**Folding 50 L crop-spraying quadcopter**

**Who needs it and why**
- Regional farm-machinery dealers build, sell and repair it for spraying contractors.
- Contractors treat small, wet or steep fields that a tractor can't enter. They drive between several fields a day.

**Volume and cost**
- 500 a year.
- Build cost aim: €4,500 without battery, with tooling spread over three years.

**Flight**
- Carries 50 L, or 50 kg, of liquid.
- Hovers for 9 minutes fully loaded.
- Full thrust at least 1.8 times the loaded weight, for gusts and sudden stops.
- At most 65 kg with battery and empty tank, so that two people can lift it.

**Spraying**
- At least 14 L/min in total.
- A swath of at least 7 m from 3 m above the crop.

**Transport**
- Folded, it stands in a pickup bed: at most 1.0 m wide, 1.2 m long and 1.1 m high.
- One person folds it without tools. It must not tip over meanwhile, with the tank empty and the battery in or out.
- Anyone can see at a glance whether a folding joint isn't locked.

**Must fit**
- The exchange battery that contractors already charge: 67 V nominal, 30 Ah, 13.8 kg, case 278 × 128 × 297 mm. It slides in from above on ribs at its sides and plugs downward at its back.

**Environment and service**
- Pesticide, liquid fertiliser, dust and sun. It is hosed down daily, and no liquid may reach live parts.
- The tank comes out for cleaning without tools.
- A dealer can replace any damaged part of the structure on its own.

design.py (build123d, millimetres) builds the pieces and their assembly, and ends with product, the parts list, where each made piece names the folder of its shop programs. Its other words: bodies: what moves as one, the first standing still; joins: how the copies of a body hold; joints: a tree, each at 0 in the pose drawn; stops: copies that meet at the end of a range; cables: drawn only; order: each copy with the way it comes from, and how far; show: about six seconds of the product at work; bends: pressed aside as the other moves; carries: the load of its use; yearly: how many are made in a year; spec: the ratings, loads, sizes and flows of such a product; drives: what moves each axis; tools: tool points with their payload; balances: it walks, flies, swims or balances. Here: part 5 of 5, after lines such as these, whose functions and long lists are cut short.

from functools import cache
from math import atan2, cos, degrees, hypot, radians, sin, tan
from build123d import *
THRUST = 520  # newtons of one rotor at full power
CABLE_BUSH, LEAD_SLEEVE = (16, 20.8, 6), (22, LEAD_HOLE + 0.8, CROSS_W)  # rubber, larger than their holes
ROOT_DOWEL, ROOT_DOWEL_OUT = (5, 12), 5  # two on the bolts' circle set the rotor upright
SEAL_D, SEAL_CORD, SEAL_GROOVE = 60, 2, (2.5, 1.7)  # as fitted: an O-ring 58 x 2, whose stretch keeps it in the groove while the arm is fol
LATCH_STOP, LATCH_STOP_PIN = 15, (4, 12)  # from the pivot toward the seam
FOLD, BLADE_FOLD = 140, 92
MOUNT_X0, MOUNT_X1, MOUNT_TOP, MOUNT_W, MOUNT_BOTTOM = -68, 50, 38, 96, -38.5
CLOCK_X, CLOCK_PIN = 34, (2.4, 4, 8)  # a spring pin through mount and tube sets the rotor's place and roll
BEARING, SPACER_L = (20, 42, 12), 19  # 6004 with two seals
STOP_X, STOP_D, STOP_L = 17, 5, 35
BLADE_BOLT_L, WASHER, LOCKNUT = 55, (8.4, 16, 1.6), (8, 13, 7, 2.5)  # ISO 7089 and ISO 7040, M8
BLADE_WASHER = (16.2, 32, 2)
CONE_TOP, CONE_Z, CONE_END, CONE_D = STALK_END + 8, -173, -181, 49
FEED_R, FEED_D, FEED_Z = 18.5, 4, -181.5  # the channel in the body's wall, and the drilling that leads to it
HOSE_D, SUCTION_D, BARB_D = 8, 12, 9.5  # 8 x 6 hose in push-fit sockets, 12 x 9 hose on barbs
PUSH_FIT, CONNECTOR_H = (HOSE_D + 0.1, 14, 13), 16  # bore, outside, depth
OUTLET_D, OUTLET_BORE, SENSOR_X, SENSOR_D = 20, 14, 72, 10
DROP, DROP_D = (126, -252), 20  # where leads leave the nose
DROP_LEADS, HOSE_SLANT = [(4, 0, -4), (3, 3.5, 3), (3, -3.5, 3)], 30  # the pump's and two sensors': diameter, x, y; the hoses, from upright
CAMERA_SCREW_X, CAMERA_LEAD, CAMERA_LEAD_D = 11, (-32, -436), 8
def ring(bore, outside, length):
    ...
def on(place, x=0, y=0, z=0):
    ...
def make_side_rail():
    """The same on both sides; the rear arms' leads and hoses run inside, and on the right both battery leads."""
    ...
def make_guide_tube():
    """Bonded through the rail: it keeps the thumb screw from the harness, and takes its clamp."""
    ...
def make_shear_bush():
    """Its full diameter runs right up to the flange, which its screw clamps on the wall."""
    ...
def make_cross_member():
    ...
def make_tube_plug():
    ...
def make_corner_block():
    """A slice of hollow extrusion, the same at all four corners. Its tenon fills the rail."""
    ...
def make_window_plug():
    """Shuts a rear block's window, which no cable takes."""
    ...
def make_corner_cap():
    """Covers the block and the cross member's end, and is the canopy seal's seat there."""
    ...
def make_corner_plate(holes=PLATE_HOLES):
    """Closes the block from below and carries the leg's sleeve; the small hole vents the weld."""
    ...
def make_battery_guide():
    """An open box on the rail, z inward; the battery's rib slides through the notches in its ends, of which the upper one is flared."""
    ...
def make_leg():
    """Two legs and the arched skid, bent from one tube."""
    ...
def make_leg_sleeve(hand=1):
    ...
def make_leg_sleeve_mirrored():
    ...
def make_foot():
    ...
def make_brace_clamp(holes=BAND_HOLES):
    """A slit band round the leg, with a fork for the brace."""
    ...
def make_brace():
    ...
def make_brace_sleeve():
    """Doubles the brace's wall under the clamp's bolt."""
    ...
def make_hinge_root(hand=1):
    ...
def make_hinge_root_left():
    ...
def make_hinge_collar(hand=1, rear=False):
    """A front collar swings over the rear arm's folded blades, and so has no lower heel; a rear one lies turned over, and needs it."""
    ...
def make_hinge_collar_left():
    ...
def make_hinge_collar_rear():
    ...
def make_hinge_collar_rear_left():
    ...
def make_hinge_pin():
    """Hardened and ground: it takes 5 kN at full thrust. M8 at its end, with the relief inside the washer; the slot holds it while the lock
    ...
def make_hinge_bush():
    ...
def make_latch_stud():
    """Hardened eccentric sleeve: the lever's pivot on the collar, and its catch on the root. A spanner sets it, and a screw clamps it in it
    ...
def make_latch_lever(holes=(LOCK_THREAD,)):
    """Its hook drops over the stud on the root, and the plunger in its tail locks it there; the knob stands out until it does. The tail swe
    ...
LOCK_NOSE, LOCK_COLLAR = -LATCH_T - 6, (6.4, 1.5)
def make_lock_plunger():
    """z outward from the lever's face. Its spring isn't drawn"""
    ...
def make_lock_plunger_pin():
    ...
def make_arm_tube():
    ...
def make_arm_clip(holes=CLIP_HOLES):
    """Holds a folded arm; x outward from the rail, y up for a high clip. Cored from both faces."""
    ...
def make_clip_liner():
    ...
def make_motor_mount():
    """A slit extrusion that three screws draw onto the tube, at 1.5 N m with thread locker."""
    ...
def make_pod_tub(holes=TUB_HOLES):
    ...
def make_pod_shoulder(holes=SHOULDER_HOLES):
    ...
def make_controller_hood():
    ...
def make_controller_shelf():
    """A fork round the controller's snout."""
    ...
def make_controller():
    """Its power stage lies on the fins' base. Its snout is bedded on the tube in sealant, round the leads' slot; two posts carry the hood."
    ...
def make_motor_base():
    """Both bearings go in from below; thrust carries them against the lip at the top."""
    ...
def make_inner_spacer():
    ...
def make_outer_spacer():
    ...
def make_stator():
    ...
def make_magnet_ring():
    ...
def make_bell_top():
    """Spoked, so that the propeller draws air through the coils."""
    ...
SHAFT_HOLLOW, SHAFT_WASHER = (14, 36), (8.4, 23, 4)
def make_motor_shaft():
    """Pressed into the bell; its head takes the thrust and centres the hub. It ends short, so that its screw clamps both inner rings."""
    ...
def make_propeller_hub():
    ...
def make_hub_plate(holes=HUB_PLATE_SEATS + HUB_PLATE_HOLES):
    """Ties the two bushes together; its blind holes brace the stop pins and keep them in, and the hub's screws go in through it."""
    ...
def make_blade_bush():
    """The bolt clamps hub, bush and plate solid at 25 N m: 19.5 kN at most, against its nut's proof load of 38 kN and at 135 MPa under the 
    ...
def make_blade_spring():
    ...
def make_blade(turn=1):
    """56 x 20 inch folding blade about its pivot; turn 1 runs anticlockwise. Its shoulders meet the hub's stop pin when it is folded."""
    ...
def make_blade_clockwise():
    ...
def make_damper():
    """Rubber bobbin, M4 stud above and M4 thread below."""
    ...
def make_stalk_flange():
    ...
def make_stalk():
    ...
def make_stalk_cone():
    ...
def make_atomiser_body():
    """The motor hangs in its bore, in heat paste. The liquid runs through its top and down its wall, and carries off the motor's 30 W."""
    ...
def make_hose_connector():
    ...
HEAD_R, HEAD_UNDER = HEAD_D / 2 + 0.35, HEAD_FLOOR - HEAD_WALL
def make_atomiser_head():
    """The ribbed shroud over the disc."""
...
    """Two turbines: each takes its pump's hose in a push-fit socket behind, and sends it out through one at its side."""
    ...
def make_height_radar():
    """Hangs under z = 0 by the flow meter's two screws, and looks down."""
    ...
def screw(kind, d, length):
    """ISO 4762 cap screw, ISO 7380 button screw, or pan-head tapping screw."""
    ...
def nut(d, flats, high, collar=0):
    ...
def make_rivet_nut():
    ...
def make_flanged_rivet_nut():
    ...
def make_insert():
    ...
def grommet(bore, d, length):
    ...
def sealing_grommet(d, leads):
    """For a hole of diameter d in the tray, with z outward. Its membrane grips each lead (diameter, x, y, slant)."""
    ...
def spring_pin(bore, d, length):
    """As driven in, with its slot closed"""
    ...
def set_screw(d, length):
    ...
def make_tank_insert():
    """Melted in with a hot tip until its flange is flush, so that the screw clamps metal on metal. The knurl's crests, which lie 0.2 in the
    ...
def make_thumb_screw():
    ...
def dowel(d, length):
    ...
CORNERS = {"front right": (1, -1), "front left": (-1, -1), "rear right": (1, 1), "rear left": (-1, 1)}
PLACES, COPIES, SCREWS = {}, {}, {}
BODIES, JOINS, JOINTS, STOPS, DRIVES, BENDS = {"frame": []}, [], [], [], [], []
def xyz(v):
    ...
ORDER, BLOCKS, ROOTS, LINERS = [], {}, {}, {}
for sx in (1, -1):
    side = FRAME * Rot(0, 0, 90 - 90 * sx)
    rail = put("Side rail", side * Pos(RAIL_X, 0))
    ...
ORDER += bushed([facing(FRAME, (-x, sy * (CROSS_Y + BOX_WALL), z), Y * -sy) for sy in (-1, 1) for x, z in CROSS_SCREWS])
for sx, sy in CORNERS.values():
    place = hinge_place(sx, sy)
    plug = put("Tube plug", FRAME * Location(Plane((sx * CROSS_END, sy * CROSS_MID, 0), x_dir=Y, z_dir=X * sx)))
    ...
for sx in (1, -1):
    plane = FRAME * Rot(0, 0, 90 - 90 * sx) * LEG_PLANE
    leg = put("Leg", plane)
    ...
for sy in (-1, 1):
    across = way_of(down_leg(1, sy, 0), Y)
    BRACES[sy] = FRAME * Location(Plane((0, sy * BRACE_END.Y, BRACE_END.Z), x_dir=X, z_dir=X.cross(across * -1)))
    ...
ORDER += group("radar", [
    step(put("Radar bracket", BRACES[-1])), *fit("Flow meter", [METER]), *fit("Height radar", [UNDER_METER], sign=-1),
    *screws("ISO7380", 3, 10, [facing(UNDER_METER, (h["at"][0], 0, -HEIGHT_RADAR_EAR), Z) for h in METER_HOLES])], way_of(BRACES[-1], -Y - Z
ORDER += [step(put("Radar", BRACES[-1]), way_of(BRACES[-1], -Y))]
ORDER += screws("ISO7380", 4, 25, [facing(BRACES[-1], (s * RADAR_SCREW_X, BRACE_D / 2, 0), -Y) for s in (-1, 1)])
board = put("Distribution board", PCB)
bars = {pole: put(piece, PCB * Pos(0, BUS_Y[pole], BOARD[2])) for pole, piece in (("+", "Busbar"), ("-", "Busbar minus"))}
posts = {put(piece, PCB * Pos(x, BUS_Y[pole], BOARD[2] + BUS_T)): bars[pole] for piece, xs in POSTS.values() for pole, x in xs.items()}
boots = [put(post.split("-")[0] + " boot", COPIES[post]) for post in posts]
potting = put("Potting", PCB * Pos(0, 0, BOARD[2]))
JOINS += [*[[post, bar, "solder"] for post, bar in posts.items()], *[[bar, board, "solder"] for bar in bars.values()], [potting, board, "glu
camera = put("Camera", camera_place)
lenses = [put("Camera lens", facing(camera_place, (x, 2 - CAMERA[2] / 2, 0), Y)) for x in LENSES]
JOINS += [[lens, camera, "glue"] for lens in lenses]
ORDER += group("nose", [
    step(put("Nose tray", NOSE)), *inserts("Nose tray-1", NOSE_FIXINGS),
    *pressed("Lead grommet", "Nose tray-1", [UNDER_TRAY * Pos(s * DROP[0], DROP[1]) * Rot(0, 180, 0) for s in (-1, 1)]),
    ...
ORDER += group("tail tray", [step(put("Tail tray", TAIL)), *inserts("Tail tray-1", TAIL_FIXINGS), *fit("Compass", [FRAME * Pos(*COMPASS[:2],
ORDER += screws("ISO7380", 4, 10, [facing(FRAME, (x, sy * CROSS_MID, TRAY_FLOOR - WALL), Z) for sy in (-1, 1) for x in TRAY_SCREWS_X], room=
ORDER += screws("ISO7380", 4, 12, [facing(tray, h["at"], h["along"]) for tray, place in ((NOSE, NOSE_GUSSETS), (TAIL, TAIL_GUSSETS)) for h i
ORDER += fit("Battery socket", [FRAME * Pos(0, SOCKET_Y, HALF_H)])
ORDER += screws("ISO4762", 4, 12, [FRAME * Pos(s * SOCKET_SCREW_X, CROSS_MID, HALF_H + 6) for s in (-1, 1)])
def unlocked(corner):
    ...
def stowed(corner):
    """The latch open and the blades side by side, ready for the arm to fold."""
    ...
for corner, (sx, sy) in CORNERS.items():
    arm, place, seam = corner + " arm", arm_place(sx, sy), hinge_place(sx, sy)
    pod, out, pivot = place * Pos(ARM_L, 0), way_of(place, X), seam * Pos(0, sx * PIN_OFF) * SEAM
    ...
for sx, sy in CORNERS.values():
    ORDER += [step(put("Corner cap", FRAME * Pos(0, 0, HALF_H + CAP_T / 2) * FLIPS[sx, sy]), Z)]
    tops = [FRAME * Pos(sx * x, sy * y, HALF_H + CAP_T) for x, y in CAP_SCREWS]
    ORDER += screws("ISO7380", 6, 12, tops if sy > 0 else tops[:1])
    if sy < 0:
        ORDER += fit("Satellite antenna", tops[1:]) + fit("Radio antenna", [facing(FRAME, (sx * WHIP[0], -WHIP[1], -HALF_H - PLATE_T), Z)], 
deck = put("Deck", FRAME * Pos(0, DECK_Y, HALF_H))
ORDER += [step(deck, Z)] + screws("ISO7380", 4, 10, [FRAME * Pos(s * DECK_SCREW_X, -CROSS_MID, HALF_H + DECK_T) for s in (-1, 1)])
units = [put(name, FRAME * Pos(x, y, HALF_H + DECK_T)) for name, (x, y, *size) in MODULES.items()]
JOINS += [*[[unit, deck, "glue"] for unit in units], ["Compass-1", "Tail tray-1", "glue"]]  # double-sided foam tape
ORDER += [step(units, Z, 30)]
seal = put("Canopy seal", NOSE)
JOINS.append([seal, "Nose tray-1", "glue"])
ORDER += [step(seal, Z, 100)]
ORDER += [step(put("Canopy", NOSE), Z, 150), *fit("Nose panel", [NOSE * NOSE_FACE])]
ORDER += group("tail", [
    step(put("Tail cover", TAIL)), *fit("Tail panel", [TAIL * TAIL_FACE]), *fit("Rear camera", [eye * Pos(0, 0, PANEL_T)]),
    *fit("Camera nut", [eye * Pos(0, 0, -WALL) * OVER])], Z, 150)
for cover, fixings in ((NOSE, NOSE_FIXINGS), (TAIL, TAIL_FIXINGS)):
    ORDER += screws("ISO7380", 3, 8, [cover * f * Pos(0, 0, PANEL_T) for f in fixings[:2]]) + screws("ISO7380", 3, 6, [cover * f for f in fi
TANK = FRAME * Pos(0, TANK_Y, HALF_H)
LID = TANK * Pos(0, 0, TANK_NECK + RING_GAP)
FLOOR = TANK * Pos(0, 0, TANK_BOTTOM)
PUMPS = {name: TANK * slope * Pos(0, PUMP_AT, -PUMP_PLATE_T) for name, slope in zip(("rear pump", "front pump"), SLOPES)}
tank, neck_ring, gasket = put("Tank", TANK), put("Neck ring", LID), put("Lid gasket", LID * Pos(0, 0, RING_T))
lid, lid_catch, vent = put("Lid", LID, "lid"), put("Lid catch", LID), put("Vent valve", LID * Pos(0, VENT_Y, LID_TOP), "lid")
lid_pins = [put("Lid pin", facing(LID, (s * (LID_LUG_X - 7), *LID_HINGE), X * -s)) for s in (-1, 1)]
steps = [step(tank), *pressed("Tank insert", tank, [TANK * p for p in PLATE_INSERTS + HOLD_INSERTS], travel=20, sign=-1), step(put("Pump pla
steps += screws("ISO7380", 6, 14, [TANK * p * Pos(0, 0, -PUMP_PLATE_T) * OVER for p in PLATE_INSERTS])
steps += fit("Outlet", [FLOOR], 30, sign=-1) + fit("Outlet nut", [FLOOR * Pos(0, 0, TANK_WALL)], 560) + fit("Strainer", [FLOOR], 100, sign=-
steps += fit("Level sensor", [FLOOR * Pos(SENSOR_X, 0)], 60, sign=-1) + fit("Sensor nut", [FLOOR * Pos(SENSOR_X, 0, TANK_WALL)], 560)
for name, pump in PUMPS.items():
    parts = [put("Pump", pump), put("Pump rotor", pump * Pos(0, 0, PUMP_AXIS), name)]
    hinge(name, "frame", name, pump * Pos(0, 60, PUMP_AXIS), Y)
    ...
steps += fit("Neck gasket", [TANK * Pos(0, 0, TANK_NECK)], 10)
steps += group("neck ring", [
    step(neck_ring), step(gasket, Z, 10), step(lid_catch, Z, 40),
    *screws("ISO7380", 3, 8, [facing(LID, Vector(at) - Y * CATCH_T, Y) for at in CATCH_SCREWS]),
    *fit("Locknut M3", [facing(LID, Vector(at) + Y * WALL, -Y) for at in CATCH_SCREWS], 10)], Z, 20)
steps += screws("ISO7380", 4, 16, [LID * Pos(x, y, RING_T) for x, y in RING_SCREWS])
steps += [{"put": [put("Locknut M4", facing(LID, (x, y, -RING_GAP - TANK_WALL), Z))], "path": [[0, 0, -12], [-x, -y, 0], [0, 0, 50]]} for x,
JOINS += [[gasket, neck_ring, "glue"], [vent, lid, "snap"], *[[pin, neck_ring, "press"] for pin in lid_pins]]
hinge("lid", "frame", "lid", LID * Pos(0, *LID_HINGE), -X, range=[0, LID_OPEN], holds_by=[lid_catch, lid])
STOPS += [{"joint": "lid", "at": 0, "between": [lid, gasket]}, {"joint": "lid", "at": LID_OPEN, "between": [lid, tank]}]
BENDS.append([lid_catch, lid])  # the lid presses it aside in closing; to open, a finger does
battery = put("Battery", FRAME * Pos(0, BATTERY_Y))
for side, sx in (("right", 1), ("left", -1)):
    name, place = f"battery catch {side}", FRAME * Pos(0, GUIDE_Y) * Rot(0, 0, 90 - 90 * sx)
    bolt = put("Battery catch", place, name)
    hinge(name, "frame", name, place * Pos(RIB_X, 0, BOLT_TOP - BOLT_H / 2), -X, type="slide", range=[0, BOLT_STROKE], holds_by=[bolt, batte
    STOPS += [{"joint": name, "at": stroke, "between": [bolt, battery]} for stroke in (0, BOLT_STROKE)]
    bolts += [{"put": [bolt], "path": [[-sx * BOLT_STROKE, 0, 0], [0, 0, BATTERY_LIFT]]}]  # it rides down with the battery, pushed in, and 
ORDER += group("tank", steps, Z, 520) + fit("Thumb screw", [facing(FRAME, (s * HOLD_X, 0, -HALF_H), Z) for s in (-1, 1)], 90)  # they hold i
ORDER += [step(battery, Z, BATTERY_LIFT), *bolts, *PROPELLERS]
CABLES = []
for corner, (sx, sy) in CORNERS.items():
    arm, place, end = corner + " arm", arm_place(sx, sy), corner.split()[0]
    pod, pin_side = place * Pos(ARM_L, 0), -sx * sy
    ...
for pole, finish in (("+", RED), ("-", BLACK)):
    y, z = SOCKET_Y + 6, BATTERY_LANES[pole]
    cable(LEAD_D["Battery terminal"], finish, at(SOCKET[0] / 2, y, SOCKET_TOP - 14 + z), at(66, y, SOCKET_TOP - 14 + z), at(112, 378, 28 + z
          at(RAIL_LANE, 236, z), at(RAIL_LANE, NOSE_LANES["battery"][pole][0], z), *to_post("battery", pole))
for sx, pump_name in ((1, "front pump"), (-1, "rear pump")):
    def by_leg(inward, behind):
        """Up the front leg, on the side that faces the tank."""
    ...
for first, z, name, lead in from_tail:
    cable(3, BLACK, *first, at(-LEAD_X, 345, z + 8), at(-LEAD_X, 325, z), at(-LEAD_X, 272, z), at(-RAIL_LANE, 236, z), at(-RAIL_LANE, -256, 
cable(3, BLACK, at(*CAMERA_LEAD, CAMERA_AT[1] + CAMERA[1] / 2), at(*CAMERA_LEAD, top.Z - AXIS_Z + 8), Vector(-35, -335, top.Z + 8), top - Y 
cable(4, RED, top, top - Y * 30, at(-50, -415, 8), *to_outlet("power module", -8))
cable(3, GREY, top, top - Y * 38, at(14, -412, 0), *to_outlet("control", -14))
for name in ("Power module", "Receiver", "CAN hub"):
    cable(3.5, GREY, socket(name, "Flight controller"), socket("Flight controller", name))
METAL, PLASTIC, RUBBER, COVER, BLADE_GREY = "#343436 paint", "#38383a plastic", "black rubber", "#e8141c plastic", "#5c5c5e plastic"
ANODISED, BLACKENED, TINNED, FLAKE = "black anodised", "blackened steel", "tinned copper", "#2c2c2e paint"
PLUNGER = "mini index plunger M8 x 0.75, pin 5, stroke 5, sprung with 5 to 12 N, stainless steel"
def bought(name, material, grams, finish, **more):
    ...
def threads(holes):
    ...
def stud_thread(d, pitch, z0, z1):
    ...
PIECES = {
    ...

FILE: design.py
    "Camera lens": bought("cover glass 18", "glass", 2, "#e6e6e6 plastic"),
    "Rear camera": bought("panel camera 12 V with M16 x 1.5 barrel", "aluminium", 25, "#58585a plastic", threads=[stud_thread(REAR_EYE_D, 1.5, -2, -26)]),
    "Radar": bought("24 GHz obstacle radar 12 V, CAN", "ABS", 130, PLASTIC, threads=threads(RADAR_HOLES)),
    "Height radar": bought("79 GHz terrain radar 12 V, CAN", "ABS", 25, PLASTIC),
    "Flow meter": bought("two-channel turbine flow meter 5 V, 10 L/min, push-fit for 8 mm hose", "acetal", 70, PLASTIC, threads=threads(METER_HOLES)),
    "Bearing outer ring": {"bought": "BEARING 6004"},
    "Bearing inner ring": {"bought": "BEARING 6004"},
    "Shaft washer": bought("hardened washer DIN 6340 M8, zinc-plated", "steel", 11, "zinc steel"),
    "Blade washer": bought("thrust washer 16 x 32 x 2", "acetal", 1.7, PLASTIC),
    "Blade spring": bought("disc spring DIN 2093 C 31.5 x 16.3 x 0.8, free height 1.85", "stainless spring steel", 3.6, "stainless steel", flexible=True),
    "Blade bolt": {"bought": f"ISO7380 M8x{BLADE_BOLT_L}", "material": "alloy steel, class 10.9, zinc flake", "finish": BLACKENED},
    "Lock plunger": bought(PLUNGER, "stainless steel", 5, BLACKENED, threads=[stud_thread(8, 0.75, 0, LOCK_NOSE)]),
    "Lock plunger pin": bought(PLUNGER, "stainless steel", 6, PLASTIC),
    "Clock pin": bought("slotted spring pin ISO 8752 4 x 8", "stainless spring steel", 0.5, "stainless steel"),
    "Root dowel": {"bought": "ISO2338 5x12", "finish": "stainless steel"},
    "Feed plug": {"bought": "ISO4026 M5x5", "finish": "stainless steel"},
    "Insert": {"bought": "INSERT M3x4", "finish": "brass"},
    "Hinge seal": bought("O-ring 58 x 2, 70 Shore A", "rubber NBR", 0.7, RUBBER),
    "Blade stop pin": bought("hardened dowel pin ISO 8734 5 x 35", "stainless steel", 5, "stainless steel"),
    "Latch stop pin": {"bought": "ISO2338 4x12", "finish": "stainless steel"},
    "Lid pin": bought("grooved pin ISO 8740 4 x 14", "stainless steel", 1.4, "stainless steel"),
    "Locknut M5": {"bought": "ISO7040 M5", "finish": "stainless steel"},
    "Locknut M8": bought("full-height nylon-insert locknut ISO 7040 M8, class 10, zinc flake", "steel", 5.5, FLAKE, threads=[stud_thread(8, 1.25, 0, LOCKNUT[2] + LOCKNUT[3]) | {"male": False}]),
    "Washer M8": {"bought": "ISO7089 M8", "material": "hardened steel, 300 HV, zinc flake", "finish": FLAKE},
    "Camera nut": {"bought": "ISO4035 M16x1.5", "finish": "stainless steel"},
    "Sensor nut": {"bought": "ISO4035 M10x1", "finish": "stainless steel"},
    "Locknut M3": {"bought": "ISO10511 M3", "finish": "stainless steel"},
    "Locknut M4": {"bought": "ISO10511 M4", "finish": "stainless steel"},
    **{name: {"bought": size, "finish": "stainless steel"} for name, (kind, d, length, size) in SCREWS.items()},
}


def copies(piece, shape):
    return [place * shape for place in PLACES[piece]]


def running(turns):
    """Rotors, discs and pumps after so many turns of the rotors; the discs turn the way that tightens their screws."""
    moves = {f"{corner} rotor": 360 * turns * sx * sy for corner, (sx, sy) in CORNERS.items()}
    return moves | {f"{corner} disc": -360 * turns for corner in CORNERS} | {name: 360 * turns for name in PUMPS}


STOWED = {joint: value + running(3).get(joint, 0) for corner in CORNERS for joint, value in stowed(corner).items()}
FOLDING = ["rear right", "front right", "rear left", "front left"]  # one side at a time, so that it stands on its feet even with the battery out
SHOW = [
    {"move": running(3), "seconds": 3, "steady": True},  # fly and spray
    {"move": {joint: lift for corner in CORNERS for joint, lift in unlocked(corner).items()}, "seconds": 0.2},
    {"move": STOWED, "seconds": 0.7},
    *[{"move": {corner + " fold": FOLD}, "seconds": 0.7} for corner in FOLDING],  # fold for the road
]

if __name__ == "__main__":
    assembly = Compound(children=[
        *copies("Side rail", make_side_rail()),  # Side rail
        *copies("Cross member", make_cross_member()),  # Cross member
        *copies("Corner block", make_corner_block()),  # Corner block
        *copies("Shear bush", make_shear_bush()),  # Shear bush
        *copies("Guide tube", make_guide_tube()),  # Guide tube
        *copies("Corner cap", make_corner_cap()),  # Corner cap
        *copies("Corner plate", make_corner_plate()),  # Corner plate
        *copies("Battery guide", make_battery_guide()),  # Battery guide
        *copies("Leg", make_leg()),  # Leg
        *copies("Leg sleeve", make_leg_sleeve()),  # Leg sleeve
        *copies("Leg sleeve mirrored", make_leg_sleeve_mirrored()),  # Leg sleeve mirrored
        *copies("Foot", make_foot()),  # Foot
        *copies("Brace clamp", make_brace_clamp()),  # Brace clamp
        *copies("Brace", make_brace()),  # Brace
        *copies("Brace sleeve", make_brace_sleeve()),  # Brace sleeve

        *copies("Hinge root", make_hinge_root()),  # Hinge root
        *copies("Hinge root left", make_hinge_root_left()),  # Hinge root left
        *copies("Hinge collar", make_hinge_collar()),  # Hinge collar
        *copies("Hinge collar left", make_hinge_collar_left()),  # Hinge collar left
        *copies("Hinge collar rear", make_hinge_collar_rear()),  # Hinge collar rear
        *copies("Hinge collar rear left", make_hinge_collar_rear_left()),  # Hinge collar rear left
        *copies("Hinge pin", make_hinge_pin()),  # Hinge pin
        *copies("Hinge bush", make_hinge_bush()),  # Hinge bush
        *copies("Latch stud", make_latch_stud()),  # Latch stud
        *copies("Latch lever", make_latch_lever()),  # Latch lever
        *copies("Arm clip", make_arm_clip()),  # Arm clip
        *copies("Clip liner", make_clip_liner()),  # Clip liner
        *copies("Motor mount", make_motor_mount()),  # Motor mount
        *copies("Pod tub", make_pod_tub()),  # Pod tub
        *copies("Pod shoulder", make_pod_shoulder()),  # Pod shoulder
        *copies("Controller hood", make_controller_hood()),  # Controller hood
        *copies("Controller shelf", make_controller_shelf()),  # Controller shelf
        *copies("Motor base", make_motor_base()),  # Motor base
        *copies("Inner spacer", make_inner_spacer()),  # Inner spacer
        *copies("Outer spacer", make_outer_spacer()),  # Outer spacer
        *copies("Bell top", make_bell_top()),  # Bell top
        *copies("Motor shaft", make_motor_shaft()),  # Motor shaft
        *copies("Propeller hub", make_propeller_hub()),  # Propeller hub
        *copies("Hub plate", make_hub_plate()),  # Hub plate
        *copies("Blade bush", make_blade_bush()),  # Blade bush
        *copies("Stalk flange", make_stalk_flange()),  # Stalk flange
        *copies("Stalk", make_stalk()),  # Stalk
        *copies("Stalk cone", make_stalk_cone()),  # Stalk cone
        *copies("Atomiser body", make_atomiser_body()),  # Atomiser body
        *copies("Atomiser head", make_atomiser_head()),  # Atomiser head
        *copies("Atomiser disc", make_atomiser_disc()),  # Atomiser disc
        *copies("Tank", make_tank()),  # Tank
        *copies("Neck ring", make_neck_ring()),  # Neck ring
        *copies("Neck gasket", make_neck_gasket()),  # Neck gasket
        *copies("Lid gasket", make_lid_gasket()),  # Lid gasket
        *copies("Lid", make_lid()),  # Lid
        *copies("Lid catch", make_lid_catch()),  # Lid catch
        *copies("Pump plate", make_pump_plate()),  # Pump plate
        *copies("Canopy", make_canopy()),  # Canopy
        *copies("Tail cover", make_tail_cover()),  # Tail cover
        *copies("Nose panel", make_nose_panel()),  # Nose panel
        *copies("Tail panel", make_tail_panel()),  # Tail panel
        *copies("Nose tray", make_nose_tray()),  # Nose tray
        *copies("Tail tray", make_tail_tray()),  # Tail tray
        *copies("Distribution board", make_distribution_board()),  # Distribution board
        *copies("Busbar", make_busbar()),  # Busbar
        *copies("Busbar minus", make_busbar_minus()),  # Busbar minus
        *copies("Deck", make_deck()),  # Deck
        *copies("Camera bracket", make_camera_bracket()),  # Camera bracket
        *copies("Radar bracket", make_radar_bracket()),  # Radar bracket
        *copies("Arm tube", make_arm_tube()),  # Arm tube
        *copies("Rivet nut", make_rivet_nut()),  # Rivet nut
        *copies("Flanged rivet nut", make_flanged_rivet_nut()),  # Flanged rivet nut
        *copies("Lead grommet", sealing_grommet(DROP_D, [(*lead, 0) for lead in DROP_LEADS])),  # Lead grommet
        *copies("Hose grommet", sealing_grommet(DROP_D, [(HOSE_D, 0, 0, HOSE_SLANT)])),  # Hose grommet
        *copies("Camera grommet", sealing_grommet(CAMERA_LEAD_D, [(3, 0, 0, 0)])),  # Camera grommet
        *copies("Canopy seal", make_canopy_seal()),  # Canopy seal
        *copies("Potting", make_potting()),  # Potting
        *copies("Cable bush", grommet(*CABLE_BUSH)),  # Cable bush
        *copies("Lead sleeve", grommet(*LEAD_SLEEVE)),  # Lead sleeve
        *copies("Window plug", make_window_plug()),  # Window plug
        *copies("Tube plug", make_tube_plug()),  # Tube plug
        *copies("Motor controller", make_controller()),  # Motor controller
        *copies("Stator", make_stator()),  # Stator
        *copies("Magnet ring", make_magnet_ring()),  # Magnet ring
        *copies("Blade", make_blade()),  # Blade
        *copies("Blade clockwise", make_blade_clockwise()),  # Blade clockwise
        *copies("Damper", make_damper()),  # Damper
        *copies("Disc motor", make_disc_motor()),  # Disc motor
        *copies("Disc motor rotor", make_disc_motor_rotor()),  # Disc motor rotor
        *copies("Pump", make_pump()),  # Pump
        *copies("Pump rotor", make_pump_rotor()),  # Pump rotor
        *copies("Hose connector", make_hose_connector()),  # Hose connector
        *copies("Hose elbow", make_hose_elbow()),  # Hose elbow
        *copies("Outlet", make_outlet()),  # Outlet
        *copies("Outlet nut", nut(OUTLET_D, 27, 7)),  # Outlet nut
        *copies("Strainer", make_strainer()),  # Strainer
        *copies("Level sensor", make_level_sensor()),  # Level sensor
        *copies("Tank insert", make_tank_insert()),  # Tank insert
        *copies("Thumb screw", make_thumb_screw()),  # Thumb screw
        *copies("Vent valve", make_vent_valve()),  # Vent valve
        *copies("Battery", make_battery()),  # Battery
        *copies("Battery catch", make_battery_catch()),  # Battery catch
        *copies("Battery socket", make_battery_socket()),  # Battery socket
        *copies("Terminal", terminal("Terminal")),  # Terminal
        *copies("Battery terminal", terminal("Battery terminal")),  # Battery terminal
        *copies("Terminal boot", boot("Terminal")),  # Terminal boot
        *copies("Battery terminal boot", boot("Battery terminal")),  # Battery terminal boot
        *copies("Flight controller", module("Flight controller")),  # Flight controller
        *copies("Compass", make_compass()),  # Compass
        *copies("Power module", module("Power module")),  # Power module
        *copies("CAN hub", module("CAN hub")),  # CAN hub
        *copies("Receiver", module("Receiver")),  # Receiver
        *copies("Manifold", make_manifold()),  # Manifold
        *copies("Check valve", make_check_valve()),  # Check valve
        *copies("Satellite antenna", make_antenna()),  # Satellite antenna
        *copies("Radio antenna", make_whip()),  # Radio antenna
        *copies("Camera", make_camera()),  # Camera
        *copies("Camera lens", make_lens()),  # Camera lens
        *copies("Rear camera", make_rear_camera()),  # Rear camera
        *copies("Radar", make_radar()),  # Radar
        *copies("Height radar", make_height_radar()),  # Height radar
        *copies("Flow meter", make_flow_meter()),  # Flow meter
        *copies("Bearing outer ring", ring(27.6, *BEARING[1:])),  # Bearing outer ring
        *copies("Bearing inner ring", ring(BEARING[0], 27, BEARING[2])),  # Bearing inner ring
        *copies("Shaft washer", ring(*SHAFT_WASHER)),  # Shaft washer
        *copies("Blade washer", ring(*BLADE_WASHER)),  # Blade washer
        *copies("Blade spring", make_blade_spring()),  # Blade spring
        *copies("Blade bolt", screw("ISO7380", 8, BLADE_BOLT_L)),  # Blade bolt
        *copies("Lock plunger", make_lock_plunger()),  # Lock plunger
        *copies("Lock plunger pin", make_lock_plunger_pin()),  # Lock plunger pin
        *copies("Clock pin", spring_pin(*CLOCK_PIN)),  # Clock pin
        *copies("Root dowel", dowel(*ROOT_DOWEL)),  # Root dowel
        *copies("Feed plug", set_screw(5, 5)),  # Feed plug
        *copies("Insert", make_insert()),  # Insert
        *copies("Hinge seal", Solid.make_torus((SEAL_D + SEAL_CORD) / 2, SEAL_CORD / 2)),  # Hinge seal
        *copies("Blade stop pin", dowel(STOP_D, STOP_L)),  # Blade stop pin
        *copies("Latch stop pin", dowel(*LATCH_STOP_PIN)),  # Latch stop pin
        *copies("Lid pin", dowel(4, 14)),  # Lid pin
        *copies("Locknut M5", nut(5, 8, 4.7, 1.5)),  # Locknut M5
        *copies("Locknut M8", nut(*LOCKNUT)),  # Locknut M8
        *copies("Washer M8", ring(*WASHER)),  # Washer M8
        *copies("Camera nut", nut(16, 24, 8)),  # Camera nut
        *copies("Sensor nut", nut(10, 16, 5)),  # Sensor nut
        *copies("Locknut M3", nut(3, 5.5, 2.4, 1.6)),  # Locknut M3
        *copies("Locknut M4", nut(4, 7, 3.2, 1.8)),  # Locknut M4
        *copies("Button screw M3x6", screw("ISO7380", 3, 6)),  # Button screw M3x6
        *copies("Button screw M3x8", screw("ISO7380", 3, 8)),  # Button screw M3x8
        *copies("Button screw M3x10", screw("ISO7380", 3, 10)),  # Button screw M3x10
        *copies("Button screw M3x20", screw("ISO7380", 3, 20)),  # Button screw M3x20
        *copies("Button screw M4x10", screw("ISO7380", 4, 10)),  # Button screw M4x10
        *copies("Button screw M4x12", screw("ISO7380", 4, 12)),  # Button screw M4x12
        *copies("Button screw M4x16", screw("ISO7380", 4, 16)),  # Button screw M4x16
        *copies("Button screw M4x25", screw("ISO7380", 4, 25)),  # Button screw M4x25
        *copies("Button screw M4x8", screw("ISO7380", 4, 8)),  # Button screw M4x8
        *copies("Button screw M5x10", screw("ISO7380", 5, 10)),  # Button screw M5x10
        *copies("Button screw M5x35", screw("ISO7380", 5, 35)),  # Button screw M5x35
        *copies("Button screw M5x45", screw("ISO7380", 5, 45)),  # Button screw M5x45
        *copies("Button screw M6x12", screw("ISO7380", 6, 12)),  # Button screw M6x12
        *copies("Button screw M6x14", screw("ISO7380", 6, 14)),  # Button screw M6x14
        *copies("Button screw M6x16", screw("ISO7380", 6, 16)),  # Button screw M6x16
        *copies("Button screw M6x20", screw("ISO7380", 6, 20)),  # Button screw M6x20
        *copies("Button screw M6x25", screw("ISO7380", 6, 25)),  # Button screw M6x25
        *copies("Button screw M8x16", screw("ISO7380", 8, 16)),  # Button screw M8x16
        *copies("Cap screw M4x12", screw("ISO4762", 4, 12)),  # Cap screw M4x12
        *copies("Cap screw M5x12", screw("ISO4762", 5, 12)),  # Cap screw M5x12
        *copies("Cap screw M5x16", screw("ISO4762", 5, 16)),  # Cap screw M5x16
        *copies("Cap screw M6x20", screw("ISO4762", 6, 20)),  # Cap screw M6x20
        *copies("Tapping screw 2.9x9.5", screw("TAPPING", 2.9, 9.5)),  # Tapping screw 2.9x9.5
        *copies("Tapping screw 3.5x9.5", screw("TAPPING", 3.5, 9.5)),  # Tapping screw 3.5x9.5
    ])

product = {
    "name": "Folding 50 L crop-spraying quadcopter",
    "yearly": 500,
    "pieces": PIECES,
    "bodies": BODIES,
    "joins": JOINS,
    "joints": JOINTS,
    "stops": STOPS,
    "bends": BENDS,
    "drives": DRIVES,
    "tools": [{"on": "Tank-1", "at": xyz(on(TANK, z=-100)), "payload_kg": 50}],
    "balances": True,  # it flies
    "cables": CABLES,
    "order": ORDER,
    "show": SHOW,
    "carries": [{"on": ["Tank-1"], "newtons": 490}],
    "spec": {
        "grams": 49500, "volts": 67, "watts": 12000, "run_hours": 0.15,
        "loads": [{"on": f"Motor mount-{k}", "newtons": THRUST, "way": [0, 0, 1], "at": xyz(on(pod, z=MOUNT_TOP))} for k, pod in enumerate(PLACES["Motor mount"], 1)],
        "flows": [  # the two open stretches; hoses and bought units lie between them
            {"of": "water", "bar": 0.05, "in": xyz(on(LID, z=-10)), "out": xyz(on(FLOOR, 0, BARB_OUT - 3, BARB_Z)), "bore": 3},
            *[{"of": "water", "bar": 0.5, "in": xyz(on(pod, z=CONE_Z + CONNECTOR_H - 2)), "out": xyz(on(pod, FEED_R, 0, HEAD_UNDER + 1)), "bore": 3} for pod in PLACES["Atomiser head"]],
        ],
    },
}
